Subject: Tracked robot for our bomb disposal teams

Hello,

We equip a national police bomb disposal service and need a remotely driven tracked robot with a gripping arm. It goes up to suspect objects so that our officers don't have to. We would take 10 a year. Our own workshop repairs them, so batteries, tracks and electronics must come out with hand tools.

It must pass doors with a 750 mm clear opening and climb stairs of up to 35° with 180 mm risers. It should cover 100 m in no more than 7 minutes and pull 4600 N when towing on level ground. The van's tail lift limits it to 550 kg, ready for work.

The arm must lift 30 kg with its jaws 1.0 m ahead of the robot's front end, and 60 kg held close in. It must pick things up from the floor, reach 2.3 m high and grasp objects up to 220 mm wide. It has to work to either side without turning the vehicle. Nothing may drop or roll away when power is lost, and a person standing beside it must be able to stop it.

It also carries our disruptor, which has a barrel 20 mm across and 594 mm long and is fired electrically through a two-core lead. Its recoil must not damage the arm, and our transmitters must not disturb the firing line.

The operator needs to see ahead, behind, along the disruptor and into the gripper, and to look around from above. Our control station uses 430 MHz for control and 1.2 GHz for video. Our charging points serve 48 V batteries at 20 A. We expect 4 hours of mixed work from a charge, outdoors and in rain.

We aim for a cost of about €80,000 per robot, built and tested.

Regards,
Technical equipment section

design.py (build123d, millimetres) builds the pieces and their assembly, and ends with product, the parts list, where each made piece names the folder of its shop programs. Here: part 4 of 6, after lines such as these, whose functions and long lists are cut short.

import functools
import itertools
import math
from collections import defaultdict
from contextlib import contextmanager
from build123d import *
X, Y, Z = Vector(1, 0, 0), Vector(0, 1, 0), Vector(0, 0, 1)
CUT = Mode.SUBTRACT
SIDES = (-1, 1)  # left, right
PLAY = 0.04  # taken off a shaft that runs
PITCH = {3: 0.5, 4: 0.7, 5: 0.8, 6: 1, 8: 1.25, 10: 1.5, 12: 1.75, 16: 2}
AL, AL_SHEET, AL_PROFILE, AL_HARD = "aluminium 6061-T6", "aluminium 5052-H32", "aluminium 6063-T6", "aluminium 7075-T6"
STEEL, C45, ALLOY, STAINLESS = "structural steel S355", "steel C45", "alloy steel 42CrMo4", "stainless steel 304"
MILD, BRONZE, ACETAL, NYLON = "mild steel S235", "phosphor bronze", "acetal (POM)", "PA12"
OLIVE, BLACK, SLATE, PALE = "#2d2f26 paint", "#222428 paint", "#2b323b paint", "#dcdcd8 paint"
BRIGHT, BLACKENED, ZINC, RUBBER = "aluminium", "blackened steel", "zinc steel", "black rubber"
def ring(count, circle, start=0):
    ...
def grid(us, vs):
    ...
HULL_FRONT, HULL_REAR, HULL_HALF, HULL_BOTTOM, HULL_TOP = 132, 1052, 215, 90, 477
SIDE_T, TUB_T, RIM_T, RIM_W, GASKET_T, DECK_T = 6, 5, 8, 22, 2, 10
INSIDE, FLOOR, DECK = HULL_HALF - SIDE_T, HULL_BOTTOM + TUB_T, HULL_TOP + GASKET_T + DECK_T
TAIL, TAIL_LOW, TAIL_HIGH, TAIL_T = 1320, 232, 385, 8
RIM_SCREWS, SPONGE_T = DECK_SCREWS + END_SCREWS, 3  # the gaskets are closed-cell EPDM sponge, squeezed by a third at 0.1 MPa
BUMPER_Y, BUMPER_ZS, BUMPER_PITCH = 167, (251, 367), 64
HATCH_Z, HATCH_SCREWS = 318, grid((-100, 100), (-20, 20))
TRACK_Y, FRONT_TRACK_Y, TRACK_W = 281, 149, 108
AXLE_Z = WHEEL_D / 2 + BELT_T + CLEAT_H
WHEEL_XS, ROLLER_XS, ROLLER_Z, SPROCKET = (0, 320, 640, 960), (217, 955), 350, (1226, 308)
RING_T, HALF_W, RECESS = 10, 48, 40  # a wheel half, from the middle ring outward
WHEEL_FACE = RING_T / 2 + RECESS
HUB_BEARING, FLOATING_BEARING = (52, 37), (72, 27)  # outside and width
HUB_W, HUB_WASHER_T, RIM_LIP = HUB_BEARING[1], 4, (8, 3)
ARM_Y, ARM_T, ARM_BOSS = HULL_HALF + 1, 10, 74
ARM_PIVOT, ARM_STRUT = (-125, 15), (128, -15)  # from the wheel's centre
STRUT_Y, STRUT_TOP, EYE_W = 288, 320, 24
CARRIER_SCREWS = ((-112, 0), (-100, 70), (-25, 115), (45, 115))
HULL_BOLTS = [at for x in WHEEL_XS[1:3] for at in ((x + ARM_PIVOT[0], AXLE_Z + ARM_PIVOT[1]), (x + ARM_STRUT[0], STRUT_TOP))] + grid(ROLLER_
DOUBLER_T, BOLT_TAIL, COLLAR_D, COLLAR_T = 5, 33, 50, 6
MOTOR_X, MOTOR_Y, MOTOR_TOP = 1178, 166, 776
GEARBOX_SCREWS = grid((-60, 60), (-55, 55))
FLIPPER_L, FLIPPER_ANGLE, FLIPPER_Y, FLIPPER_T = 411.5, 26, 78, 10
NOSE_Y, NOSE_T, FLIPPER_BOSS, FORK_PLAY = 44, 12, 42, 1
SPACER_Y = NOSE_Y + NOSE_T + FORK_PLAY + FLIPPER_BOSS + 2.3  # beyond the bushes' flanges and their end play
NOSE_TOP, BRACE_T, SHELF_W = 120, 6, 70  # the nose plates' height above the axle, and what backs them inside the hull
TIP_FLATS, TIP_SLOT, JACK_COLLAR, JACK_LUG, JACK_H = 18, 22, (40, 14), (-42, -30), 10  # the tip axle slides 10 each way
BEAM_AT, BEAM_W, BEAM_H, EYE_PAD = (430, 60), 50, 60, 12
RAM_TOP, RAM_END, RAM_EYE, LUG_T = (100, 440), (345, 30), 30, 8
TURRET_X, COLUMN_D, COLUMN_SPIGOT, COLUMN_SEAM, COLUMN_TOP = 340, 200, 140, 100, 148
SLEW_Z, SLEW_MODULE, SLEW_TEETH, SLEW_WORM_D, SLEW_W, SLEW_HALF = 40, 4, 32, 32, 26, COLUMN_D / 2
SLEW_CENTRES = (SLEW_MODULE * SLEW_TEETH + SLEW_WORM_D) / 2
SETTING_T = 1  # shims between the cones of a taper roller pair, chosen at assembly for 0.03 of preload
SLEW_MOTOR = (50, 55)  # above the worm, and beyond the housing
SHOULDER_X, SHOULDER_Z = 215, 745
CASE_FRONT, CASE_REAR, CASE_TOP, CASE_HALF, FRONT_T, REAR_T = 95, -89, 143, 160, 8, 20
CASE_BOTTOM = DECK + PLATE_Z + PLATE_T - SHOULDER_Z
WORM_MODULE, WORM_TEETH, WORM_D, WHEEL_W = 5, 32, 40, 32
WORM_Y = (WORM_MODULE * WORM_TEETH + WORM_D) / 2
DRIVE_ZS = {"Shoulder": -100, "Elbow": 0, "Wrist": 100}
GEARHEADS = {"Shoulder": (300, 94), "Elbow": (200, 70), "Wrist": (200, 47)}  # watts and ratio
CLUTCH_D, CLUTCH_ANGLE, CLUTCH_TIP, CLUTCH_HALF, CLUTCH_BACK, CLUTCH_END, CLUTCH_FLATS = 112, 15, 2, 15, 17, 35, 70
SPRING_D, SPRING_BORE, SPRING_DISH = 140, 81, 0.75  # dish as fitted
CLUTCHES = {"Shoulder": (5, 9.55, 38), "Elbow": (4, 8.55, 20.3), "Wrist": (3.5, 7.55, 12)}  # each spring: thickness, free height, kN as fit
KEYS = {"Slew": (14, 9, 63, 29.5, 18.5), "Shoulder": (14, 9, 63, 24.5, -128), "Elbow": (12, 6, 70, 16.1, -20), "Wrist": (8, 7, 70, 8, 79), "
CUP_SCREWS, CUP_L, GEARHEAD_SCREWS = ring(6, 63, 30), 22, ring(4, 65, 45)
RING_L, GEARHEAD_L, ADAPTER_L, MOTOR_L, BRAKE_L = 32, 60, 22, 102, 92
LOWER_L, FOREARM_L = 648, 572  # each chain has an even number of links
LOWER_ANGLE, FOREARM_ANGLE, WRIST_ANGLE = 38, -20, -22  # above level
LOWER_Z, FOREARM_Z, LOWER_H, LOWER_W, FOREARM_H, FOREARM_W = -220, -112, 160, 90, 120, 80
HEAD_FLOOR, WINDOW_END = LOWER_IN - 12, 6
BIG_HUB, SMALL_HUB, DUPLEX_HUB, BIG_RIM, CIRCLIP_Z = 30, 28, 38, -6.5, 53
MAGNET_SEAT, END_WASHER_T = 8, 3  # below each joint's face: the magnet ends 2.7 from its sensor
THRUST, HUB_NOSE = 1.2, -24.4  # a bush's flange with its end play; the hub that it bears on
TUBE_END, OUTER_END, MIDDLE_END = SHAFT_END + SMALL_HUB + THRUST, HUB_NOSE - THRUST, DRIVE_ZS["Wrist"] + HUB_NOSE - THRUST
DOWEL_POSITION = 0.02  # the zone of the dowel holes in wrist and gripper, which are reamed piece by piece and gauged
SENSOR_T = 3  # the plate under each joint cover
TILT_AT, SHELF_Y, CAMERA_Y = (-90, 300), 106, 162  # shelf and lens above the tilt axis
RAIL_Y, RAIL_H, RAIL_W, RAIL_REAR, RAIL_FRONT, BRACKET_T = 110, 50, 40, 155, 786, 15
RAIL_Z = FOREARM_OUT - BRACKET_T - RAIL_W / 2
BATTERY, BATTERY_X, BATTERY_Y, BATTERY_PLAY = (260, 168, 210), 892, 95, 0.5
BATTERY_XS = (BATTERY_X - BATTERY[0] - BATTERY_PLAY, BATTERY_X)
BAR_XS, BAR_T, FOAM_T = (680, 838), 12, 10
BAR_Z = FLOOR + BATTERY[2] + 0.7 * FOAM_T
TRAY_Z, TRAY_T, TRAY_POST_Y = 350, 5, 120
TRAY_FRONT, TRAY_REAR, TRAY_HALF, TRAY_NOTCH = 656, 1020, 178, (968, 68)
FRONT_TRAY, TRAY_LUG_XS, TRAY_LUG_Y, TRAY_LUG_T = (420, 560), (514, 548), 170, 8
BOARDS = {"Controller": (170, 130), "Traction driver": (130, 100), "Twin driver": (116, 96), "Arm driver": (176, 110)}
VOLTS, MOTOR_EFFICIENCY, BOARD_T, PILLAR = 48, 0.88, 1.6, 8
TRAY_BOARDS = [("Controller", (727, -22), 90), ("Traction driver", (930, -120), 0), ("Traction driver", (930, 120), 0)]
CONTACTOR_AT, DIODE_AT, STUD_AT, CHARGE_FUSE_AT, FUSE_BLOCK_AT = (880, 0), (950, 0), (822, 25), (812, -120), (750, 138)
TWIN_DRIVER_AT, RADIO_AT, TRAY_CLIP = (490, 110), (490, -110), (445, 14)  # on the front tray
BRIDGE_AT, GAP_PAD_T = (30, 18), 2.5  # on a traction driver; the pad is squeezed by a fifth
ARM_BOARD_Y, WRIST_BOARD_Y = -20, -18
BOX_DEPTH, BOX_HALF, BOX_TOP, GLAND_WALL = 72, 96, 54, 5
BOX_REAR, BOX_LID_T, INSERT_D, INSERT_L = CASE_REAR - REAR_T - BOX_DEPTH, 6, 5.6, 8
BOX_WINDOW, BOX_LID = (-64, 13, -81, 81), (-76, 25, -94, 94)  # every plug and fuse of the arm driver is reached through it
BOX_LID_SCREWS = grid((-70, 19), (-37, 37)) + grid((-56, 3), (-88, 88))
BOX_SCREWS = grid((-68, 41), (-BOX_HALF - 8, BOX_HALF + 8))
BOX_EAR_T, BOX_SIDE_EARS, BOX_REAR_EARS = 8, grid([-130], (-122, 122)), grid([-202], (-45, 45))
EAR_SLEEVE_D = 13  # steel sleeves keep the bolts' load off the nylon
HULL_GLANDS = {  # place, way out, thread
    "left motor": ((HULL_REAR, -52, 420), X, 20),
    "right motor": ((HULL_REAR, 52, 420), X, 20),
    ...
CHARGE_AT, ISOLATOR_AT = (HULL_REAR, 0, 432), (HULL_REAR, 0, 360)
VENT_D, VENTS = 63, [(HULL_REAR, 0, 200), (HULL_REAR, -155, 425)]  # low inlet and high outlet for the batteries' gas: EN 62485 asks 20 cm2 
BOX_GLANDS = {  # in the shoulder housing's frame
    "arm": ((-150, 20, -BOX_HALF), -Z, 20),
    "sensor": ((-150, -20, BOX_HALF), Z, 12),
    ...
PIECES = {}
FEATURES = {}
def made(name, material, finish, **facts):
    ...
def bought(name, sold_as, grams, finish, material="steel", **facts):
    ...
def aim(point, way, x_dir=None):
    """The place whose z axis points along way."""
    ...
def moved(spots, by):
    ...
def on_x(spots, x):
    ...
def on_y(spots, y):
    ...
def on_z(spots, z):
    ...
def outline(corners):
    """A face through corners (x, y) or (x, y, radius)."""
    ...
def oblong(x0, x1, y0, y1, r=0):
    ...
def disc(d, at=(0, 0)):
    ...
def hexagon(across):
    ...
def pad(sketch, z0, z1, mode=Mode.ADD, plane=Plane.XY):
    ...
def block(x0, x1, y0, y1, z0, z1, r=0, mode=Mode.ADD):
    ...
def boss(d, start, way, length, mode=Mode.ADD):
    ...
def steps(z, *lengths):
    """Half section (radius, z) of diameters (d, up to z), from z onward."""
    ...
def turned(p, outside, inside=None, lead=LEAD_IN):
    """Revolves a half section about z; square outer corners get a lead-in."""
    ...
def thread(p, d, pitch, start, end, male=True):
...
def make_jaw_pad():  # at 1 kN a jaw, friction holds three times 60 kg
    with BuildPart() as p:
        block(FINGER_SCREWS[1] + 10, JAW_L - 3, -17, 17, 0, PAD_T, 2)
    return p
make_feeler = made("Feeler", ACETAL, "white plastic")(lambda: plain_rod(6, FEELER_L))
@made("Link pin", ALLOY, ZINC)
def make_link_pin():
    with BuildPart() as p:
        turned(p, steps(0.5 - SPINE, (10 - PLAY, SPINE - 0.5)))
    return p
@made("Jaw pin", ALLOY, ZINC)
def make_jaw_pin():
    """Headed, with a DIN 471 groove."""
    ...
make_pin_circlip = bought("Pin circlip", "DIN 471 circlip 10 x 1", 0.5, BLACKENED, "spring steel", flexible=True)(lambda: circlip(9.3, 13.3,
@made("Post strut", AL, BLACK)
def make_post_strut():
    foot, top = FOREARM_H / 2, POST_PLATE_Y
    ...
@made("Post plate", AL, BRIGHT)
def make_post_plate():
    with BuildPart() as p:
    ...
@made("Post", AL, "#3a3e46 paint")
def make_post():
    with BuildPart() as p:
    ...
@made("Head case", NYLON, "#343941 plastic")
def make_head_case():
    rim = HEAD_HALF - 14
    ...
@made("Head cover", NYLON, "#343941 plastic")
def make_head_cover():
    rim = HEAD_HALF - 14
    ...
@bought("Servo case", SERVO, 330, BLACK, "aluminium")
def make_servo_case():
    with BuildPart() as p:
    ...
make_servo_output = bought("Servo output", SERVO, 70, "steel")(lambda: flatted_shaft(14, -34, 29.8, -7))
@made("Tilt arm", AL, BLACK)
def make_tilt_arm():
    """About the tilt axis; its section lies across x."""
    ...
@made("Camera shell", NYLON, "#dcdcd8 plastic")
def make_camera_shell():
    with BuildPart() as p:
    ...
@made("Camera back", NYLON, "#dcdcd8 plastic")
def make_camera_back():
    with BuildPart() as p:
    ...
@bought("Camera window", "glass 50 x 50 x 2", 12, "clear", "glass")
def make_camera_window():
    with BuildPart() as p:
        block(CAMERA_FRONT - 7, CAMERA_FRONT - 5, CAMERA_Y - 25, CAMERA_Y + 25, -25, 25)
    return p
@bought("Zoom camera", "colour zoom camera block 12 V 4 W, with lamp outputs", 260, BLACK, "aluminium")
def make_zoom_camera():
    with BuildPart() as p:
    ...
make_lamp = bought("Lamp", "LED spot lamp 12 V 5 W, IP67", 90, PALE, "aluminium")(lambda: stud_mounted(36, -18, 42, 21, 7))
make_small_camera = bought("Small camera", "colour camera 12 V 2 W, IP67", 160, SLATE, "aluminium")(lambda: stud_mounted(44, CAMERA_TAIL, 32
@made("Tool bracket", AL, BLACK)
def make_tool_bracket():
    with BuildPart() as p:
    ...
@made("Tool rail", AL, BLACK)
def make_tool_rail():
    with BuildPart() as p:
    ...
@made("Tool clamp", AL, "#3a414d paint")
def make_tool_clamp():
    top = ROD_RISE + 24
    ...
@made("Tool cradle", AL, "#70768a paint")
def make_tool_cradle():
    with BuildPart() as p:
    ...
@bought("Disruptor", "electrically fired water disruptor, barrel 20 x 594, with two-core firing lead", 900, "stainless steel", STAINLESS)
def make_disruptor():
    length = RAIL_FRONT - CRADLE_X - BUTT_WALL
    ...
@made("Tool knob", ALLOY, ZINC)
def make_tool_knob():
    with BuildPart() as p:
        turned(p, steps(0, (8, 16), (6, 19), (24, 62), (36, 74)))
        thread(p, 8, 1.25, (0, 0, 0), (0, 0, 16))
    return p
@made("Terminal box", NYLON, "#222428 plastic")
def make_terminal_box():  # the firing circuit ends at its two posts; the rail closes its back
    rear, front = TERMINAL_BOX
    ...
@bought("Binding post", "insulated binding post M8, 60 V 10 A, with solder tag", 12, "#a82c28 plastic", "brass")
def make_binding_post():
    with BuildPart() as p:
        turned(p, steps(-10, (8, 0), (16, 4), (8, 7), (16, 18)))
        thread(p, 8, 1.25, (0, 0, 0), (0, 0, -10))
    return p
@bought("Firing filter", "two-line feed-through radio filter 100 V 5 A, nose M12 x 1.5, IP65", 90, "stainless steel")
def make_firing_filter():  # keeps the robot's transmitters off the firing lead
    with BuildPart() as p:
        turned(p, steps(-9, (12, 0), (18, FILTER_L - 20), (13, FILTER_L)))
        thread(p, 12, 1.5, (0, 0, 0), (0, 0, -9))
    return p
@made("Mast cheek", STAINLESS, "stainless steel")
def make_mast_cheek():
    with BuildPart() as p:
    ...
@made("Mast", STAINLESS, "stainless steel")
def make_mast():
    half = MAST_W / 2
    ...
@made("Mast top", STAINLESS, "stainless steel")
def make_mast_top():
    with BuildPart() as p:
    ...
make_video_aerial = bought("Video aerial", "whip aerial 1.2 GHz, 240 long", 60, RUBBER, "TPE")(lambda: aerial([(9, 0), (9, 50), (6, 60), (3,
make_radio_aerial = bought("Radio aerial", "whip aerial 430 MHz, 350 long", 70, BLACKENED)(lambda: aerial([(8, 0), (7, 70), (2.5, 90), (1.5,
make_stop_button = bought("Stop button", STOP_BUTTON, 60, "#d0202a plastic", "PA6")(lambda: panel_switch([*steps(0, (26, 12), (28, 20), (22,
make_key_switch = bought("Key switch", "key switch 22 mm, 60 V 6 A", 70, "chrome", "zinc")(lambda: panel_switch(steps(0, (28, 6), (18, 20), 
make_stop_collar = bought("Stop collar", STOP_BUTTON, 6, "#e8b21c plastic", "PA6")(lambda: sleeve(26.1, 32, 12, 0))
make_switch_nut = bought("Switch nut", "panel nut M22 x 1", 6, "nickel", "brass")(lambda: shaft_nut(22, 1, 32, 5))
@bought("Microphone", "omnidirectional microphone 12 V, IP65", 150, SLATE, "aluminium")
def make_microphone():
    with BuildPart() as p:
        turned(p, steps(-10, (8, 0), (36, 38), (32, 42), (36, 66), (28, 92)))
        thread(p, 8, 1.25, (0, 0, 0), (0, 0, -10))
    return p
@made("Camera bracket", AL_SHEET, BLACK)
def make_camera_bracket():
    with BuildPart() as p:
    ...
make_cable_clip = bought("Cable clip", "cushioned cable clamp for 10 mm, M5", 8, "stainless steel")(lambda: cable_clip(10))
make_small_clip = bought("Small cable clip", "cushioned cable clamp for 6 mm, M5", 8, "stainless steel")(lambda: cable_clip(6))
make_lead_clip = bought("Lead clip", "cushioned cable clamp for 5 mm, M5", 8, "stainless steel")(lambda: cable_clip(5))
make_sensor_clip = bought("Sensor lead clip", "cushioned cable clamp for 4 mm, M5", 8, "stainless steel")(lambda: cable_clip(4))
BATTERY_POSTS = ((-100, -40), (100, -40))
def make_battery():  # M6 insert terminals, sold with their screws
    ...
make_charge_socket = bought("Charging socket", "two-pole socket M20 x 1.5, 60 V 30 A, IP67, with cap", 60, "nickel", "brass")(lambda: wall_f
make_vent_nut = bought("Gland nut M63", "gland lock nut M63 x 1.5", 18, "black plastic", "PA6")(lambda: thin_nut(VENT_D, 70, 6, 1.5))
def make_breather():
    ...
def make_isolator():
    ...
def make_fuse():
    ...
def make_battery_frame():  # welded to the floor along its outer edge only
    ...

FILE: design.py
def tie_post(length):
    with BuildPart() as p:
        turned(p, steps(1 - BAR_T, (8, -2), (6, 0), (16, length)))
        thread(p, 8, 1.25, (0, 0, 1 - BAR_T), (0, 0, -2))
        flats(p, 2, 13, length - 8, length)
        tapped(p, Z, [(0, 0, length)], 8, 18)
    return p


make_tie_post = made("Tie post", C45, ZINC)(lambda: tie_post(BAR_Z - FLOOR - BAR_T))
make_tray_post = made("Tray post", C45, ZINC)(lambda: tie_post(TRAY_Z - BAR_Z - BAR_T))


@made("Clamp bar", STEEL, ZINC)
def make_clamp_bar():
    with BuildPart() as p:
        block(-15, 15, -140, 140, 0, BAR_T, 6)
        screwed(p, Z, [(0, 0, BAR_T)], "Button M8x25", BAR_T)
        tapped(p, Z, [(0, s * TRAY_POST_Y, BAR_T) for s in SIDES], 8, BAR_T, blind=False)
    return p


@made("Battery pad", "foam", RUBBER)
def make_battery_pad():  # takes up the scatter of the batteries' heights
    with BuildPart() as p:
        pad(oblong(-15, 15, -140, 140, 6) - disc(17), 0, FOAM_T)
    return p


def board_holes(name):
    length, width = BOARDS[name]
    return grid((5 - length / 2, length / 2 - 5), (5 - width / 2, width / 2 - 5))


FOOT_PITCH = {CONTACTOR_AT: 70, DIODE_AT: 80, CHARGE_FUSE_AT: 80, FUSE_BLOCK_AT: 56, STUD_AT: 72, RADIO_AT: 110}
CONTACTOR_STUDS, HOLDER_STUDS, RETURN_STUDS = [on_z(grid([0], ys), z) for ys, z in (((-15, 15), 45), ((-20, 20), 20), ((-20, 0, 20), 20))]
BRANCH_STUDS = on_z(grid(range(-40, 41, 20), [0]), 30)


HEAT_BLOCK_T, HEAT_BLOCK_SCREWS = PILLAR - 0.8 * GAP_PAD_T, grid([0], (-14, 18))


def under_bridge():
    """What lies under the transistors' thermal vias, clear of the motor socket's pins."""
    return oblong(-26, 26, -20, 26, 3) - oblong(-9, 9, -6, 6, 3)


@made("Heat block", AL, BRIGHT)
def make_heat_block():  # takes a bridge's 7 W at rated current into the tray
    with BuildPart() as p:
        pad(under_bridge(), 0, HEAT_BLOCK_T)
        screwed(p, Z, on_z(HEAT_BLOCK_SCREWS, HEAT_BLOCK_T), "Flat M4x16", HEAT_BLOCK_T)
    return p


@bought("Gap pad", "insulating thermal gap pad 2.5 thick, 3 W/m K, self-adhesive, cut to size", 16, "#7d8ea3 rubber", "rubber silicone")
def make_gap_pad():
    with BuildPart() as p:
        pad(under_bridge(), 0, GAP_PAD_T)
    return p


@made("Tray", AL_SHEET, BRIGHT)
def make_tray():
    with BuildPart() as p:
        block(TRAY_FRONT, TRAY_REAR, -TRAY_HALF, TRAY_HALF, 0, TRAY_T, 10)
        block(TRAY_NOTCH[0], TRAY_REAR + 20, -TRAY_NOTCH[1], TRAY_NOTCH[1], 0, TRAY_T, 10, CUT)
        screwed(p, Z, on_z(grid(BAR_XS, (-TRAY_POST_Y, TRAY_POST_Y)), TRAY_T), "Button M8x16", TRAY_T)
        for name, at, turn in TRAY_BOARDS:
            tapped(p, Z, [Vector(*at, TRAY_T) + Vector(hole).rotate(Axis.Z, turn) for hole in board_holes(name)], 3, TRAY_T, blind=False)
            if name == "Traction driver":
                tapped(p, Z, on_z(moved(moved(HEAT_BLOCK_SCREWS, BRIDGE_AT), at), TRAY_T), 4, TRAY_T, blind=False)
        tapped(p, Z, [foot for at in FOOT_PITCH if at != RADIO_AT for foot in unit_feet(at)], 5, TRAY_T, blind=False)
    return p


@made("Front tray", AL_SHEET, BRIGHT)
def make_front_tray():  # stays in; the front batteries slide under it
    with BuildPart() as p:
        block(*FRONT_TRAY, -TRAY_HALF, TRAY_HALF, 0, TRAY_T, 6)
        screwed(p, Z, on_z(grid(TRAY_LUG_XS, (-TRAY_LUG_Y, TRAY_LUG_Y)), TRAY_T), "Button M6x12", TRAY_T)
        tapped(p, Z, on_z(moved(board_holes("Twin driver"), TWIN_DRIVER_AT), TRAY_T), 3, TRAY_T, blind=False)
        tapped(p, Z, [*unit_feet(RADIO_AT), (*TRAY_CLIP, TRAY_T)], 5, TRAY_T, blind=False)
    return p


@made("Tray lug", STEEL, OLIVE)
def make_tray_lug():
    with BuildPart() as p:
        block(TRAY_LUG_XS[0] - 9, TRAY_LUG_XS[1] + 9, TRAY_LUG_Y - 9, INSIDE, -TRAY_LUG_T / 2, TRAY_LUG_T / 2)
        tapped(p, Z, on_z(grid(TRAY_LUG_XS, [TRAY_LUG_Y]), TRAY_LUG_T / 2), 6, TRAY_LUG_T, blind=False)
    return p


def unit_feet(at):
    return on_z(moved(ring(2, FOOT_PITCH[at], 90), at), TRAY_T)


def tray_unit(at, length, width, height, studs=()):
    """A case with two feet, and M6 studs on top."""
    with BuildPart() as p:
        block(-10, 10, -FOOT_PITCH[at] / 2 - 7, FOOT_PITCH[at] / 2 + 7, 0, 5, 4)
        block(-length / 2, length / 2, -width / 2, width / 2, 0, height, 5)
        for stud in studs:
            boss(6, stud, Z, 16)
        screwed(p, Z, on_z(ring(2, FOOT_PITCH[at], 90), 5), "Button M5x10", 5)
    return p


make_contactor = bought("Contactor", "hermetically sealed DC contactor 48 V 100 A, coil 12 V 4 W", 430, "black plastic", "PBT-GF30")(lambda: tray_unit(CONTACTOR_AT, 50, 56, 45, CONTACTOR_STUDS))
make_fuse_block = bought("Fuse block", "four-way block with bolt-down fuses 58 V 30 A", 210, "black plastic", "PBT-GF30")(lambda: tray_unit(FUSE_BLOCK_AT, 102, 42, 30, BRANCH_STUDS))
make_charge_fuse = bought("Charge fuse", "bolt-down fuse 58 V 30 A in its holder", 90, "black plastic", "PBT-GF30")(lambda: tray_unit(CHARGE_FUSE_AT, 28, 66, 20, HOLDER_STUDS))
make_charge_diode = bought("Charge diode", "ideal diode module 80 V 40 A, insulated base", 90, "black plastic", "PBT-GF30")(lambda: tray_unit(DIODE_AT, 28, 66, 20, HOLDER_STUDS))
make_earth_stud = bought("Return block", "insulated three-stud bus block M6, 100 A", 85, "black plastic", "PBT-GF30")(lambda: tray_unit(STUD_AT, 26, 58, 20, RETURN_STUDS))
make_radio = bought("Radio", "radio modem with video transmitter 12 V 10 W", 450, BRIGHT, "aluminium")(lambda: tray_unit(RADIO_AT, 90, 96, 32))


@bought("Pillar", "hexagon spacer M3 x 8, male and female", 2, "brass", "brass")
def make_pillar():
    with BuildPart() as p:
        pad(hexagon(5.5), 0, PILLAR)
        pad(disc(3), -5, 0)
        pad(disc(3), PILLAR - 6, PILLAR, CUT)
        thread(p, 3, 0.5, (0, 0, 0), (0, 0, -5))
        thread(p, 3, 0.5, (0, 0, PILLAR), (0, 0, PILLAR - 6), male=False)
    return p


def bare_board(name):
    length, width = BOARDS[name]
    with BuildPart() as p:
        block(-length / 2, length / 2, -width / 2, width / 2, 0, BOARD_T)
        drilled(p, Z, on_z(board_holes(name), BOARD_T), 3.2, BOARD_T)
    return p


make_controller = made("Controller", "FR4", "green plastic")(lambda: bare_board("Controller"))
make_traction_driver = made("Traction driver", "FR4", "green plastic")(lambda: bare_board("Traction driver"))
make_twin_driver = made("Twin driver", "FR4", "green plastic")(lambda: bare_board("Twin driver"))
make_arm_driver = made("Arm driver", "FR4", "green plastic")(lambda: bare_board("Arm driver"))


def box_outline(inset=0):
    back, half = CASE_REAR - REAR_T, BOX_HALF - inset
    return outline([(back, -half), (back, half), *[(back - BOX_DEPTH + inset, s * half, 2) for s in (1, -1)]])


@made("Box seal", "foam", RUBBER)
def make_box_seal():  # self-adhesive, squeezed by a third; keeps rain out of the spindle
    with BuildPart() as p:
        pad(box_outline() - box_outline(GLAND_WALL + 1), -CASE_BOTTOM - 3, -CASE_BOTTOM, plane=Plane.XZ)
    return p


make_ear_sleeve = bought("Ear sleeve", "steel spacer sleeve 8.4 x 13 x 8", 5, ZINC)(lambda: sleeve(8.4, EAR_SLEEVE_D, BOX_EAR_T, 0))


@made("Driver box", NYLON, "#222428 plastic")
def make_driver_box():
    back, foot = CASE_REAR - REAR_T, CASE_BOTTOM + 2
    with BuildPart() as p:
        pad(box_outline(), -BOX_TOP, -foot, plane=Plane.XZ)
        block(back - 6, back, foot, BOX_TOP, -BOX_HALF - 16, BOX_HALF + 16)
        ear = CASE_BOTTOM + BOX_EAR_T
        for x, z in BOX_SIDE_EARS:
            pad(oblong(x - 13, x + 13, *sorted((math.copysign(BOX_HALF + 1, z), z + math.copysign(11, z))), 3), -ear, -CASE_BOTTOM, plane=Plane.XZ)
            block(x - 13, x + 13, foot, ear, *sorted((z / 2, z)))
        for x, z in BOX_REAR_EARS:
            block(x - 12, BOX_REAR - 1, CASE_BOTTOM, ear, z - 20, z + 20)
            block(x - 12, BOX_REAR, foot, ear, z - 20, z + 20)
        screwed(p, Y, on_y(BOX_SIDE_EARS + BOX_REAR_EARS, ear), "Hex M8x20", BOX_EAR_T)
        drilled(p, Y, on_y(BOX_SIDE_EARS + BOX_REAR_EARS, ear), EAR_SLEEVE_D - 0.05, BOX_EAR_T)
        pad(box_outline(GLAND_WALL), GLAND_WALL - BOX_TOP, -foot, CUT, Plane.XZ)
        pad(oblong(*BOX_WINDOW, 5), BOX_REAR, BOX_REAR + GLAND_WALL, CUT, Plane.YZ)
        for at in on_x(BOX_LID_SCREWS, BOX_REAR):
            boss(11, at, X, INSERT_L + 4)
        drilled(p, -X, on_x(BOX_LID_SCREWS, BOX_REAR), INSERT_D - 0.05, INSERT_L + 2, blind=True)
        screwed(p, -X, on_x(BOX_SCREWS, back - 6), "Button M5x16", 6)
        for at, way, size in BOX_GLANDS.values():
            gland_hole(p, way, at, size, GLAND_WALL)
    return p


@bought("Threaded insert", "knurled heat-set insert M4 x 8", 1, "brass", "brass")
def make_threaded_insert():
    p = sleeve(4, INSERT_D, INSERT_L, 0)
    thread(p, 4, PITCH[4], (0, 0, 0), (0, 0, INSERT_L), male=False)
    return p


@made("Box lid", NYLON, "#222428 plastic")
def make_box_lid():  # carries no wire
    inner = BOX_REAR - GASKET_T
    outer, low = inner - BOX_LID_T, BOX_LID[0]
    with BuildPart() as p:
        pad(oblong(*BOX_LID, 5), outer, inner, plane=Plane.YZ)
        for (x, z), side in grid(BOX_REAR_EARS, SIDES):  # ribs
            pad(outline([(x - 12, low), (outer, low), (outer, low + 44), (x - 12, low + 3)]), *sorted((z + side * 14, z + side * 20)))
        for at in on_x(BOX_LID_SCREWS, inner):  # stops for the gasket
            boss(7.5, at, X, GASKET_T)
        screwed(p, -X, on_x(BOX_LID_SCREWS, outer), "Button M4x16", BOX_LID_T + GASKET_T)
    return p


@made("Lid gasket", "foam", RUBBER)
def make_lid_gasket():  # self-adhesive
    with BuildPart() as p:
        pad(oblong(*BOX_LID, 5) - oblong(*BOX_WINDOW, 5), BOX_REAR - SPONGE_T, BOX_REAR, plane=Plane.YZ)
        drilled(p, X, on_x(BOX_LID_SCREWS, BOX_REAR), 7.5, SPONGE_T)
    return p


# ---------------------------------------------------------------- copies, joints and the order of assembly
# Covers without a gasket, and the seam of the wrist hoods, get a bead of non-setting sealant that isn't drawn

PLACES, BODIES = defaultdict(list), defaultdict(list)
JOINS, JOINTS, COUPLES, LOOPS, DRIVES, ORDER = [], [], [], [], [], []
BENCHES = [ORDER]
SHORT = 30  # the way in where there is little room


def link_frame(x, z, angle):
    """x along a link that rises toward the front by angle, z to the right."""
    return aim((x, 0, z), Y, -X) * Rot(Z=angle)


def spot(frame, point=(0, 0, 0)):
    return [round(v, 3) for v in (frame * Pos(Vector(point))).position]


def toward(frame, way=Z):
    return (frame * Pos(way)).position - frame.position


def listed(way):
    return [round(v, 6) for v in way]


ORIGIN = Location()
TURRET = Pos(TURRET_X, 0, DECK)
CASE = link_frame(SHOULDER_X, SHOULDER_Z, 0)
LOWER = CASE * Rot(Z=LOWER_ANGLE)
ELBOW = LOWER * Pos(LOWER_L, 0)
FOREARM = ELBOW * Rot(Z=FOREARM_ANGLE - LOWER_ANGLE)
FOREARM_END = FOREARM * Pos(FOREARM_L, 0)
WRIST = FOREARM_END * Rot(Z=WRIST_ANGLE - FOREARM_ANGLE)
TRANSFER = ELBOW * Rot(Z=WRIST_ANGLE - LOWER_ANGLE)
HEAD = FOREARM * Pos(Z=FOREARM_Z)
CAMERA = HEAD * Pos(TILT_AT)
RAIL = FOREARM * Pos(0, RAIL_Y, RAIL_Z)
FLIPPER = link_frame(0, AXLE_Z, FLIPPER_ANGLE)
RAM_SPAN = Vector(spot(FLIPPER, RAM_END)) - Vector(RAM_TOP[0], 0, RAM_TOP[1])
RAM_FRAME = aim((RAM_TOP[0], 0, RAM_TOP[1]), Y, RAM_SPAN)


def outward(side, x, z, y):
    return aim((x, side * y, z), Y * side, X)


def upright(side, y, thickness, x=0, z=0):
    """A plate drawn in side view, that reaches from y outward on that side."""
    return aim((x, y + thickness if side > 0 else -y, z), -Y, X)


def where(copy):
    name, _, number = copy.rpartition("-")
    return PLACES[name][int(number) - 1]


def body_of(copy):
    return next(body for body, copies in BODIES.items() if copy in copies)


def copy_of(make, place, body):
    name = make if isinstance(make, str) else make.piece
    if not isinstance(make, str):
        make()
    PLACES[name].append(place)
    BODIES[body].append(f"{name}-{len(PLACES[name])}")
    return BODIES[body][-1]


def step(copies, way, travel=0, **more):
    """way: the direction they come from, a list of moves from their place outward, or how they are laid in place."""
    how = {"in_place": way} if isinstance(way, str) else {"path": [listed(move) for move in way]} if isinstance(way, list) else {"from": listed(way), "travel": travel or 300}
    BENCHES[-1].append({"put": copies, **how, **more})
    return copies


def put(make, place, body, way=Z, travel=0, **joins):
    """Puts one copy from way, in its own frame; joins name what it is welded, pressed or glued to."""
    copy = copy_of(make, place, body)
    step([copy], toward(place, way) if isinstance(way, Vector) else way, travel)
    for how, others in joins.items():
        JOINS.extend([copy, other, how] for other in ([others] if isinstance(others, str) else others))
    return copy


def put_all(way, *items, travel=0):
    return step([copy_of(*item) for item in items], way, travel)


@contextmanager
def bench(name, way, travel=0):
    """What is put inside is built aside, and then fitted as one."""
    BENCHES.append([])
    yield
    built = BENCHES.pop()
    BENCHES[-1].append({"group": name, "steps": built})
    step([f"@{name}"], way, travel)

def screws(screw, places, body, travel=0, side=None):
    """side: where they are brought from, if something stands over their holes."""
    kind, size = screw.split()
    name = f"{kind} screw {size}"
    PIECES[name] = {"bought": SCREW_STANDARD[kind] + size.lstrip("M"), "finish": BLACKENED if kind in ("Flat", "Set") else "stainless steel"}
    ways = defaultdict(list)
    for place in places:
        ways[tuple(listed(toward(place)))].append(copy_of(name, place, body))
    for way, copies in ways.items():
        length = travel or screw_size(screw)[2] + 5
        step(copies, [Vector(way) * length, side * 400] if side else Vector(way), length)
    return copies


def screw_down(copy, *only, longer=None, **way_in):
    """Fills the screw holes of that copy."""
    holes, body = FEATURES[copy.rpartition("-")[0]]["holes"], body_of(copy)
    for screw in only or dict.fromkeys(h["screw"] for h in holes if "screw" in h):
        screws(longer or screw, [where(copy) * aim(h["at"] - h["way"] * h["sunk"], h["way"]) for h in holes if h.get("screw") == screw], body, **way_in)


def close_dowel_holes(name, d):
    """The drawing's tolerance for that piece's reamed holes of that size."""
    holes = [hole for hole in FEATURES[name]["holes"] if (hole["kind"], hole["d"]) == ("ream", d)]
    return {"features": [{"at": listed(hole["at"] - hole["way"] * hole["depth"] / 2), "d": d, "position": DOWEL_POSITION} for hole in holes]}


def dowel_down(copy):
    """Fills the dowel holes of that copy."""
    pins = [(dowel, where(copy) * at, body_of(copy)) for dowel, at in FEATURES[copy.rpartition("-")[0]]["dowels"]]
    JOINS.extend([pin, copy, "press"] for pin in put_all(toward(pins[0][1]), *pins, travel=screw_size(pins[0][0])[2] + 5))


def fit_keys(axis, make, frame, body):
    *_, floor, start = KEYS[axis]
    for turn in (0, 180):
        put(make, frame * Rot(Z=turn) * Pos(floor, 0, start), body, X, SHORT)


def fit_bearing(code, place, inner_body, outer_body, way=Z, shaft=None, seat=None):
    rings = [(f"Bearing {code} inner", place, inner_body), (f"Bearing {code} outer", place, outer_body)]
    inner, outer = put_all(toward(place, way), *rings)
    JOINS.extend([ring_, other, "press"] for ring_, other in ((inner, shaft), (outer, seat)) if other)
    return inner, outer


def joint(name, on, frame, axis=Z, kind="hinge", moves=None, **facts):
    JOINTS.append({"name": name, "type": kind, "on": on, "moves": moves or name, "at": spot(frame), "axis": listed(toward(frame, axis)), **facts})


def couple(follows, drive, between, **facts):
    COUPLES.append({"follows": follows, "drive": drive, "between": list(between), **facts})


def loop(first, second, frame):
    LOOPS.append({"between": [first, second], "at": spot(frame), "axis": listed(toward(frame))})


def drive(name, by, rated, peak, speed, brake=True, **facts):
    DRIVES.append({"joint": name, "by": list(by), "rated": rated, "peak": peak, "speed": speed, "brake": brake, **facts})


def fit_gland(frame, at, way, size, body):
    return put({12: make_small_gland, 16: make_gland, 20: make_large_gland}[size], frame * aim(at, way), body, travel=SHORT)


def fit_locked_gland(frame, at, way, size, body):
    """In a plastic wall."""
    fitted = fit_gland(frame, at, way, size, body)
    put({12: make_small_gland_nut, 16: make_gland_nut, 20: make_large_gland_nut}[size], frame * aim(Vector(at) - way * GLAND_WALL, -way), body, travel=10)
    return fitted


def fit_clip(place, body, make=make_cable_clip):
    clip = put(make, place, body, travel=SHORT)
    screw_down(clip)
    return clip


def fit_board(make, frame, body):
    holes = board_holes(make.piece)
    put_all(toward(frame), *[(make_pillar, frame * Pos(at), body) for at in holes], travel=2 * SHORT)
    board = put(make, frame * Pos(Z=PILLAR), body, travel=2 * SHORT)
    screws("Cap M3x6", [frame * Pos(*at, PILLAR + BOARD_T) for at in holes], body)
    return board


NAMED = {}  # copies that the harnesses refer to


def weld_hull():
    tub = put(make_hull_tub, upright(-1, 0, 0), "hull")
    sides = []
    for s in SIDES:
        with bench(f"hull side {len(sides) + 1}", Y * s):
            sides.append(put(make_hull_side, upright(s, INSIDE, SIDE_T), "hull", weld=tub))
            for at in HULL_BOLTS:
                put(make_doubler, outward(-s, *at, -INSIDE), "hull", weld=sides[-1])
    put(make_battery_frame, Pos(Z=FLOOR), "hull", weld=tub)
    ribs = [put(make_nose_rib, upright(s, NOSE_Y + (NOSE_T - BRACE_T) / 2, BRACE_T, HULL_FRONT + TUB_T, FLOOR), "hull", Y, 400, weld=tub) for s in SIDES]
    put(make_nose_shelf, Pos(HULL_FRONT + TUB_T, 0, AXLE_Z + NOSE_TOP), "hull", [Z * 5, X * 150, Z * 300], weld=[tub, *sides, *ribs])
    for s, side in zip(SIDES, sides):
        put(make_tray_lug, aim((0, 0, TRAY_Z - TRAY_LUG_T / 2), Z * s), "hull", Z * s, weld=side)
    put(make_hull_rim, Pos(Z=HULL_TOP - RIM_T), "hull", weld=[tub, *sides])
    put(make_tail_plate, aim((TAIL, 0, 0), X), "hull", weld=sides)
    noses = [put(make_nose_plate, upright(s, NOSE_Y, NOSE_T, 0, AXLE_Z), "hull", -X, weld=tub) for s in SIDES]
    put(make_axle_tube, outward(1, 0, AXLE_Z, 0), "hull", -X, weld=noses)
    for s in SIDES:
        put(make_hull_lug, upright(s, RAM_EYE / 2 + 0.3, LUG_T, *RAM_TOP), "hull", -X, weld=tub)
    for make, at in [*grid([make_breather], VENTS), (make_isolator, ISOLATOR_AT)]:
        put(make, aim(at, X), "hull", [X * 60, Z * 400])
        put(make_vent_nut, aim(Vector(at) - X * TUB_T, -X), "hull", [X * -60, Y * SHORT, Z * 400])


def ram_pin(frame, body):
    face = RAM_EYE / 2 + 0.3 + LUG_T
    put(make_ram_bolt, frame * Pos(Z=face - RAM_EYE - 2 * LUG_T + 2), body)
    put(make_nut_m12, frame * aim((0, 0, -face), -Z), body)


def fit_flipper():
    stroke = RAM_SPAN.length - 298
    body, tube, rod = put_all(toward(RAM_FRAME, Y), (make_ram_body, RAM_FRAME, "ram"), (make_ram_tube, RAM_FRAME * Pos(43 + stroke / 2, 0), "ram tube"), (make_ram_rod, RAM_FRAME * Pos(RAM_SPAN.length, 0), "ram rod"))
    ram_pin(RAM_FRAME, "hull")
    with bench("flipper", -X):
        beam = put(make_flipper_beam, FLIPPER * Pos(BEAM_AT), "flipper")
        bosses = []
        for s in SIDES:
            put(make_beam_lug, FLIPPER * Pos(*RAM_END, s * (RAM_EYE / 2 + 0.3 + LUG_T / 2) - LUG_T / 2), "flipper", -X, weld=beam)
        for s in SIDES:
            plate = put(make_flipper_plate, FLIPPER * Pos(Z=s * (FLIPPER_Y + FLIPPER_T / 2) - FLIPPER_T / 2), "flipper", Z * s, weld=beam)
            bosses.append(put(make_flipper_boss, outward(s, 0, AXLE_Z, NOSE_Y + NOSE_T + FORK_PLAY + 1), "flipper", weld=plate))
            put(make_jack_lug, FLIPPER * aim((FLIPPER_L + JACK_LUG[0], 0, s * FLIPPER_Y), X, Z * -s), "flipper", X, SHORT, weld=plate)
        for boss_ in bosses:
            put(make_bush_35, where(boss_) * Rot(X=180), "flipper", travel=SHORT, press=boss_)
            put(make_bush_35, where(boss_) * Pos(Z=FLIPPER_BOSS), "flipper", press=boss_)
        eye_pad = put(make_eye_pad, FLIPPER * aim((BEAM_AT[0], BEAM_AT[1] + BEAM_H / 2, 0), Y), "flipper", weld=beam)
        put(make_towing_eye, where(eye_pad) * Pos(Z=EYE_PAD), "flipper")
    put(make_front_axle, outward(-1, 0, AXLE_Z, 0), "hull")
    screws("Set M8x10", [aim((PLAY / 2 - 27.5, 0, AXLE_Z), -X)], "hull")
    ram_pin(FLIPPER * Pos(RAM_END), "flipper")
    cover = put(make_ram_cover, RAM_FRAME * aim((0, 0, 0), X, -Z), "ram", Y)
    screw_down(cover)
    put(make_ram_plate, RAM_FRAME * aim(RAM_PLATE_AT, -Z), "ram", travel=SHORT, glue=cover)
    joint("front tilt", "hull", FLIPPER, moves="flipper", range=[-30 - FLIPPER_ANGLE, 50 - FLIPPER_ANGLE])
    joint("ram", "hull", RAM_FRAME)
    joint("ram tube", "ram", RAM_FRAME * Pos(200, 0), X, "slide")
    joint("ram rod", "ram tube", RAM_FRAME * Pos(250, 0), X, "slide")
    couple("ram tube", "ram rod", (tube, rod), ratio=1, unit=True)
    loop("ram rod", "flipper", FLIPPER * Pos(RAM_END))
    drive("front tilt", (body, rod), 1000, 1350, 5, brake=False)  # the ram's screw locks itself


def inboard(at):
    """The place of a twin wheel's first half; its cheek and screw heads lie toward z."""
    return at * Pos(Z=-RING_T / 2) * Rot(X=180)


def fit_hub(name, at, on, axle, half):
    with bench(f"{name} hub", toward(at)):
        fit_bearing("DAC2552", at * Pos(Z=-HUB_W / 2), on, name, shaft=axle, seat=put(half, inboard(at), name))
    put(make_hub_washer, at * Pos(Z=HUB_W / 2), on)
    put(make_axle_nut, at * Pos(Z=HUB_W / 2 + HUB_WASHER_T), on)
    joint(name, on, Pos(at.position), Y)


def fit_sprocket_ring(name, at):
    sprocket = put(make_sprocket_ring, at * Pos(Z=-RING_T / 2), name)
    dowel_down(sprocket)
    return sprocket


def close_wheel(name, at, make=make_wheel_cheek, screw=None):
    cheek = put(make, at * Pos(Z=RING_T / 2), name)
    screw_down(cheek, longer=screw)
    if make is not make_inner_cheek:
        screw_down(put(make_hub_cap, at * Pos(Z=WHEEL_FACE), name))
    return cheek


def through_hull(make, s, x, z):
    put(make, outward(s, x, z, HULL_HALF), "hull")
    put(make_nut_m16, outward(-s, x, z, DOUBLER_T - INSIDE), "hull", [Y * -s * 2 * SHORT, X * 40, Z * 400])


def fit_swing_arm(name, s, x):
    arm, strut, plunger = f"{name} arm", f"{name} strut", f"{name} plunger"
    pivot, foot = [(x + u, AXLE_Z + v) for u, v in (ARM_PIVOT, ARM_STRUT)]
    through_hull(make_swing_bolt, s, *pivot)
    with bench(arm, Y * s):
        plate = put(make_swing_arm, upright(s, ARM_Y, ARM_T, x, AXLE_Z), arm)
        boss_ = put(make_swing_boss, outward(s, *pivot, ARM_Y), arm, weld=plate)
        axle = put(make_wheel_axle, outward(s, x, AXLE_Z, ARM_Y + ARM_T), arm, weld=plate)
        put(make_strut_pin, outward(s, *foot, ARM_Y + ARM_T), arm, weld=plate)
        put(make_bush_22, where(boss_) * Pos(Z=COLLAR_T) * Rot(X=180), arm, press=boss_)
        put(make_bush_22, where(boss_) * Pos(Z=ARM_BOSS), arm, press=boss_)
    screw_down(put(make_bolt_cap, outward(s, *pivot, HULL_HALF + SWING_L), "hull"))
    through_hull(make_strut_stud, s, foot[0], STRUT_TOP)
    top, low = [aim((foot[0], s * STRUT_Y, z), -Y, X) for z in (STRUT_TOP, foot[1])]
    pair = put_all(Y * s, (make_strut_body, top, strut), (make_strut_plunger, low, plunger))
    for z, body in ((STRUT_TOP, "hull"), (foot[1], arm)):
        put(make_nut_m12, outward(s, foot[0], z, STRUT_Y + EYE_W / 2 + 0.2), body)
    joint(arm, "hull", Pos(where(boss_).position), -Y, range=[0, 5.5], holds_by=pair)
    joint(strut, "hull", top)
    joint(plunger, strut, top * Pos(0, -110), Y, "slide")
    loop(plunger, arm, low)
    return axle


def fit_front_track(s, side, at):
    """at: the first road wheel's inner twin, which drives it."""
    tip, first = f"{side} tip wheel", f"{side} wheel 1"
    inside = FLIPPER * aim((FLIPPER_L, 0, s * FLIPPER_Y), Z * -s, X)
    tip_at = FLIPPER * aim((FLIPPER_L, 0, s * FRONT_TRACK_Y), Z * s, X)
    axle = put(make_tip_axle, inside * Pos(Z=-FLIPPER_T) * Rot(X=180), "flipper")
    put(make_jack_collar, inside, "flipper", travel=40)
    put(make_nut_m16, inside * Pos(Z=JACK_COLLAR[1]), "flipper", travel=SHORT)
    put(make_stud_nut, inside * aim((JACK_LUG[0], 0, JACK_H), -X), "flipper", travel=SHORT)
    screws("Hex M8x40", [inside * aim((-JACK_COLLAR[0] / 2 - 40, 0, JACK_H), -X)], "flipper")
    fit_hub(tip, tip_at, "flipper", axle, make_tip_half)
    put(make_guide_ring, tip_at * Pos(Z=-RING_T / 2) * Rot(Z=45), tip)
    put(make_axle_spacer, outward(s, 0, AXLE_Z, SPACER_Y), "hull")
    with bench(f"{side} front track", Y * s):  # this wheel's bearing needs no clamp, and floats on the axle; the outer one locates the pair
        put(make_wheel_coupler, at * Pos(Z=-WHEEL_FACE) * Rot(X=180), first)
        fit_bearing("3207", at * Pos(Z=-FLOATING_BEARING[1] / 2), "hull", first, seat=put(make_inner_half, inboard(at), first, -Z))
        sprocket = fit_sprocket_ring(first, at)
        front_belt = put(make_front_belt, FLIPPER * Pos(Z=s * FRONT_TRACK_Y), "flipper", Z * -s)
        close_wheel(first, at, make_inner_cheek, "Cap M8x110")
    couple(tip, first, (close_wheel(tip, tip_at, make_tip_cheek), sprocket), belt=front_belt)


def fit_track(s, side):
    track, first = f"{side} track", f"{side} wheel 1"
    centre = aim((SPROCKET[0], s * MOTOR_Y, SPROCKET[1]), -Y, X)
    motor = Pos(MOTOR_X, s * MOTOR_Y, MOTOR_FOOT) * Rot(Z=90 + s * 90)
    unit = [(make_traction_gearbox, centre, "hull"), (make_traction_output, outward(s, *SPROCKET, MOTOR_Y), track), (make_traction_motor, motor, "hull"), (make_traction_rotor, motor, f"{side} rotor"), (make_traction_brake, motor * Pos(Z=MOTOR_SEAM - MOTOR_FOOT), "hull")]
    _, output, stator, rotor, _ = put_all([Y * -s * 42, Z * 600], *unit)
    mounts = [outward(s, *at, HULL_HALF) for at in moved(GEARBOX_SCREWS, SPROCKET)]
    put_all(Y * s, *[(make_washer_m10, at, "hull") for at in mounts])
    screws("Hex M10x25", [at * Pos(Z=2) for at in mounts], "hull")  # an open spanner reaches them behind the sprocket
    sprocket_at = outward(s, *SPROCKET, TRACK_Y)
    put(make_sprocket_pilot, sprocket_at * Pos(Z=-HUB_W / 2), track, press=put(make_driven_half, inboard(sprocket_at), track, -Z))
    sprocket = fit_sprocket_ring(track, sprocket_at)
    joint(track, "hull", Pos(centre.position), Y)
    joint(f"{side} rotor", "hull", motor)
    couple(f"{side} rotor", track, (rotor, output), ratio=110, unit=True)
    drive(track, (stator, rotor), 230, 460, 163)

    axles = [fit_swing_arm(f"{side} {k + 1}", s, WHEEL_XS[k]) for k in (1, 2)]
    put(make_carrier_shim, upright(s, HULL_HALF, 1, WHEEL_XS[3], AXLE_Z), "hull", Z * -s)
    with bench(f"{side} carrier", Y * s):
        carrier = put(make_wheel_carrier, upright(s, ARM_Y, ARM_T, WHEEL_XS[3], AXLE_Z), "hull")
        axles.append(put(make_wheel_axle, outward(s, WHEEL_XS[3], AXLE_Z, ARM_Y + ARM_T), "hull", weld=carrier))
    bolts = moved(CARRIER_SCREWS, (WHEEL_XS[3], AXLE_Z))
    screws("Cap M10x30", [outward(s, *at, ARM_Y + ARM_T) for at in bolts], "hull")
    put_all(Y * -s, *[(make_nut_m10, outward(-s, *at, -INSIDE), "hull") for at in bolts])

    first_at = outward(s, 0, AXLE_Z, TRACK_Y) * Rot(Z=-s * FIRST_WHEEL_TURN)
    fit_front_track(s, side, first_at * Pos(Z=FRONT_TRACK_Y - TRACK_Y) * Rot(X=180))
    fit_hub(first, first_at, "hull", "Front axle-1", make_driven_half)
    wheels = {first: fit_sprocket_ring(first, first_at)}
    idlers = {f"{side} wheel {k}": outward(s, x, AXLE_Z, TRACK_Y) for k, x in enumerate(WHEEL_XS[1:], 2)}
    for (name, at), axle in zip(idlers.items(), axles):
        fit_hub(name, at, body_of(axle), axle, make_wheel_half)
        put(make_guide_ring, at * Pos(Z=-RING_T / 2), name)
    rollers = {f"{side} roller {k}": outward(s, x, ROLLER_Z, TRACK_Y) for k, x in enumerate(ROLLER_XS, 1)}
    for name, at in rollers.items():
        through_hull(make_roller_bolt, s, at.position.X, ROLLER_Z)
        put(make_return_roller, at * Rot(X=180), name, -Z)
        joint(name, "hull", Pos(at.position), Y)
    # The endless belts go on from the side, with their take-up eased, before the wheels' cheeks. They are drawn at rest
    main_belt = put(make_main_belt, aim((0, s * TRACK_Y, 0), -Y, X), "hull", Z * -s)
    for name, at in ((track, sprocket_at), (first, first_at)):
        close_wheel(name, at, screw="Cap M8x110")
    wheels |= {name: close_wheel(name, at) for name, at in idlers.items()}
    for name, at in rollers.items():
        wheels[name] = put(make_return_roller, at, name)
        screw_down(put(make_bolt_cap, at * Pos(Z=ROLLER_L - ROLLER_AT), "hull"))
    for name, wheel in wheels.items():
        couple(name, track, (wheel, sprocket), belt=main_belt)


def fit_out_hull():
    screw_down("Tail plate-1")
    for y, z in grid((-BUMPER_Y, BUMPER_Y), BUMPER_ZS):
        screw_down(put(make_bumper, aim((TAIL + TAIL_T, y, z), -Y, X), "hull", X))
    screw_down(put(make_tail_hatch, aim((TAIL + TAIL_T, 0, HATCH_Z), X), "hull"))
    for name, (at, way, size) in HULL_GLANDS.items():
        NAMED[f"{name} gland"] = fit_gland(ORIGIN, at, way, size, "hull")
    put(make_charge_socket, aim(CHARGE_AT, X), "hull", travel=SHORT)
    screw_down(put(make_front_tray, Pos(Z=TRAY_Z), "hull"))
    fit_board(make_twin_driver, Pos(*TWIN_DRIVER_AT, TRAY_Z + TRAY_T), "hull")
    screw_down(put(make_radio, Pos(*RADIO_AT, TRAY_Z + TRAY_T), "hull"))
    NAMED["tray clip"] = fit_clip(Pos(*TRAY_CLIP, TRAY_Z + TRAY_T), "hull")
    put(make_deck_gasket, Pos(Z=HULL_TOP), "hull")
    put_all(Z, *[(make_gasket_stop, Pos(*at, HULL_TOP), "hull") for at in RIM_SCREWS])


def fit_batteries():
    """Batteries and tray go in through the lid's opening, as they do in service."""
    front, rear = [[(make_battery, Pos(x, s * BATTERY_Y, FLOOR) * Rot(Z=90 - s * 90), "hull") for s in SIDES] for x in BATTERY_XS]
    put_all([X * (BATTERY_XS[1] - BATTERY_XS[0]), Z * 450], *front)
    put_all(Z, *rear, travel=450)
    put_all(Z, *[(make_tie_post, Pos(x, 0, FLOOR + BAR_T), "hull") for x in BAR_XS], travel=400)
    post = where("Battery-4") * Pos(*BATTERY_POSTS[1], BATTERY[2] + 4)
    for x in BAR_XS:
        put(make_battery_pad, Pos(x, 0, FLOOR + BATTERY[2]), "hull", travel=200)
        screw_down(put(make_clamp_bar, Pos(x, 0, BAR_Z), "hull", travel=200))
    put_all(Z, *[(make_tray_post, Pos(x, s * TRAY_POST_Y, BAR_Z + BAR_T), "hull") for s, x in grid(SIDES, BAR_XS)])
    with bench("tray", Z):
        tray = put(make_tray, Pos(Z=TRAY_Z), "hull")
        for name, at, turn in TRAY_BOARDS:
            frame = Pos(*at, TRAY_Z + TRAY_T) * Rot(Z=turn)
            if name == "Traction driver":
                heat_block = put(make_heat_block, frame * Pos(BRIDGE_AT), "hull", travel=2 * SHORT)
                screw_down(heat_block)
                put(make_gap_pad, where(heat_block) * Pos(Z=HEAT_BLOCK_T), "hull", travel=2 * SHORT, glue=heat_block)
            fit_board(make_controller if name == "Controller" else make_traction_driver, frame, "hull")
        for make, at in ((make_contactor, CONTACTOR_AT), (make_fuse_block, FUSE_BLOCK_AT), (make_charge_fuse, CHARGE_FUSE_AT), (make_charge_diode, DIODE_AT), (make_earth_stud, STUD_AT)):
            screw_down(put(make, Pos(*at, TRAY_Z + TRAY_T), "hull"))
    screw_down(tray)
    put(make_fuse, post, "hull")
    screws("Cap M6x10", [post * Pos(Z=3)], "hull")


def fit_clutch(axis, hub, spring, turn, body):
    at = CASE * Pos(Z=DRIVE_ZS[axis])
    with bench(f"{axis} clutch", Y):
        put(hub, at * Rot(Z=turn), body)
        wheel = put(make_arm_wheel, at, body)
        keyed, stack = at * Rot(Z=turn), CLUTCH_BACK + 2 * (CLUTCHES[axis][0] + SPRING_DISH)
        put(make_clutch_cone, keyed, body)
        put(spring, keyed * Pos(Z=CLUTCH_BACK), body)
        put(spring, keyed * aim((0, 0, stack), -Z), body, -Z)
        put(make_clutch_nut, keyed * Pos(Z=stack), body)  # started while a press holds the springs down
    return wheel


def motor_frame(axis):
    if axis == "Slew":
        return TURRET * aim((88 - SLEW_CENTRES, SLEW_HALF + SLEW_MOTOR[1], SLEW_Z + SLEW_MOTOR[0]), X, -Z)
    return CASE * aim((WORM_TAIL - GEARHEAD_L, WORM_Y, DRIVE_ZS[axis]), -X, Z)


def fit_gearmotor(axis, body, ratio, way, *gearing):
    at, name = motor_frame(axis), axis.lower()
    parts = [(GEARMOTORS[f"{axis} {part}"], at, f"{name} rotor" if part == "rotor" else body) for part in ("adapter", "motor", "rotor", "brake")]
    put_all(way, *gearing, *parts)
    joint(f"{name} rotor", body, at)
    couple(f"{name} rotor", f"{name} worm", (f"{axis} rotor-1", f"{axis} output-1"), ratio=ratio, unit=True)


def bushed_shaft(make, bush, frame, body, left, right):
    shaft = put(make, frame, body)
    put(bush, frame * aim((0, 0, left), -Z), body, press=shaft)
    put(bush, frame * Pos(Z=right), body, press=shaft)
    return shaft

def build_housing():
    middle, inner = CASE * Rot(Z=FOREARM_ANGLE), CASE * Rot(Z=WRIST_ANGLE)
    shaft = bushed_shaft(make_shoulder_shaft, make_bush_40, LOWER, "lower arm", HEAD_FLOOR + THRUST, OUTER_END)
    seal = put(make_shoulder_seal, CASE * Pos(Z=-CASE_HALF), "turret")
    with bench("left wall", Y):
        wall = put(make_left_wall, CASE, "turret", press=seal)
        fit_bearing("32012", CASE * Pos(Z=-155), "lower arm", "turret", -Z, shaft, wall)
    fit_keys("Shoulder", make_long_key, LOWER, "lower arm")
    wheels = {"Shoulder": fit_clutch("Shoulder", make_shoulder_hub, make_shoulder_spring, LOWER_ANGLE, "lower arm")}
    put(make_shoulder_shims, LOWER * Pos(Z=-61 - SETTING_T), "lower arm")
    fit_bearing("32012", CASE * Pos(Z=-61), "lower arm", "turret", Z, shaft, put(make_left_web, CASE, "turret"))
    put(make_nut_km12, LOWER * Pos(Z=-38), "lower arm")
    with bench("middle shaft", -Y):
        bushed_shaft(make_middle_shaft, make_bush_24, middle, "middle shaft", TUBE_END, MIDDLE_END)
    fit_keys("Elbow", make_middle_key, middle, "middle shaft")
    wheels["Elbow"] = fit_clutch("Elbow", make_elbow_hub, make_elbow_spring, FOREARM_ANGLE, "elbow wheel")
    _, outer = fit_bearing("61911", CASE * Pos(Z=40), "elbow wheel", "turret", Z, "Elbow hub-1")
    put(make_circlip, middle * Pos(Z=CIRCLIP_Z + 0.1), "middle shaft")
    put(make_right_web, CASE, "turret", press=outer)
    put(make_inner_shaft, inner, "inner shaft", -Z)
    fit_keys("Wrist", make_small_key, inner, "inner shaft")
    wheels["Wrist"] = fit_clutch("Wrist", make_wrist_hub, make_wrist_spring, WRIST_ANGLE, "wrist wheel")
    _, outer = fit_bearing("61911", CASE * Pos(Z=140), "wrist wheel", "turret", Z, "Wrist hub-1")
    put(make_right_wall, CASE, "turret", press=outer)
    for wheel, keyed, frame, at in (("elbow wheel", "middle shaft", middle, (20, 0, 10)), ("wrist wheel", "inner shaft", inner, (11, 0, 108))):
        joint(wheel, "turret", CASE * Pos(Z=at[2]))
        loop(wheel, keyed, frame * Pos(at))
    worms = {axis: CASE * aim((0, WORM_Y, z), X, -Y) for axis, z in DRIVE_ZS.items()}
    shafts = {}
    for axis, at in worms.items():
        name = f"{axis.lower()} worm"
        shafts[axis] = put(make_arm_worm, at, name, -X)
        joint(name, "turret", at)
        couple(name, "shoulder" if axis == "Shoulder" else f"{axis.lower()} wheel", (shafts[axis], wheels[axis]), ratio=WORM_TEETH)
    plate = put(make_rear_plate, CASE, "turret", -X)
    dowel_down(plate)
    screw_down(plate, "Cap M8x25")
    for axis, at in worms.items():  # one drive at a time, with the housing open above and in front
        name, face = f"{axis.lower()} worm", at * Pos(Z=WORM_TAIL) * Rot(X=180)
        fit_bearing("32005", at * Pos(Z=CASE_REAR - 15), name, "turret", -Z, shafts[axis], plate)
        put(make_drive_ring, at * Pos(Z=CASE_REAR - REAR_T) * Rot(X=180), "turret")
        fit_gearmotor(axis, "turret", GEARHEADS[axis][1], X, (GEARMOTORS[f"{axis} gearhead"], face, "turret"), (GEARMOTORS[f"{axis} output"], face, name))
        screws("Cap M6x65", [at * Pos(*hole, CASE_REAR) for hole in GEARHEAD_SCREWS], "turret", travel=300)
    for axis, at in worms.items():
        _, outer = fit_bearing("32005", at * Pos(Z=CASE_FRONT - CUP_L), f"{axis.lower()} worm", "turret", Z, shafts[axis])
        put(make_worm_cup, at * Pos(Z=CASE_FRONT - CUP_L), "turret", press=outer)
    plate = put(make_front_plate, CASE, "turret", X)
    dowel_down(plate)
    screw_down(plate)
    screw_down(put(make_housing_lid, CASE, "turret", Y))
    fit_board(make_arm_driver, CASE * aim((CASE_REAR - REAR_T, ARM_BOARD_Y, 0), -X, Z), "turret")


def fit_driver_box(plate):
    """It is bolted down while nothing stands over it, and stays; the housing slides up to it from the front."""
    put(make_box_seal, CASE, "turret", Y, glue=plate)
    with bench("driver box", Z):
        box = put(make_driver_box, CASE, "turret")
        for at in on_y(BOX_SIDE_EARS + BOX_REAR_EARS, CASE_BOTTOM):
            put(make_ear_sleeve, CASE * aim(at, Y), "turret", -Z, SHORT, press=box)
        for at in on_x(BOX_LID_SCREWS, BOX_REAR):
            put(make_threaded_insert, CASE * aim(at, X), "turret", -Z, 2 * SHORT, press=box)
        for name, (at, way, size) in BOX_GLANDS.items():
            NAMED[f"{name} gland"] = fit_locked_gland(CASE, at, way, size, "turret")
    screw_down(box, "Hex M8x20")

def fit_sensor(name, frame, body, shaft_body, plate, cover, shaft_end=-MAGNET_SEAT):
    """frame lies on the face that the cover closes, and looks out of it."""
    put(make_end_washer, frame * Pos(Z=shaft_end), shaft_body)
    put(make_magnet_screw, frame * Pos(Z=shaft_end + END_WASHER_T), shaft_body)
    with bench(f"{name} sensor", toward(frame)):
        put(plate, frame, body)
        NAMED[f"{name} sensor"] = put(make_angle_sensor, frame * Pos(Z=SENSOR_T), body)
        screw_down(NAMED[f"{name} sensor"])
    screw_down(put(cover, frame * Pos(Z=SENSOR_T), body))
    hole = FEATURES[cover.piece]["holes"][-1]
    NAMED[f"{name} sensor gland"] = fit_gland(frame * Pos(Z=SENSOR_T), hole["at"], hole["way"], 12, body)
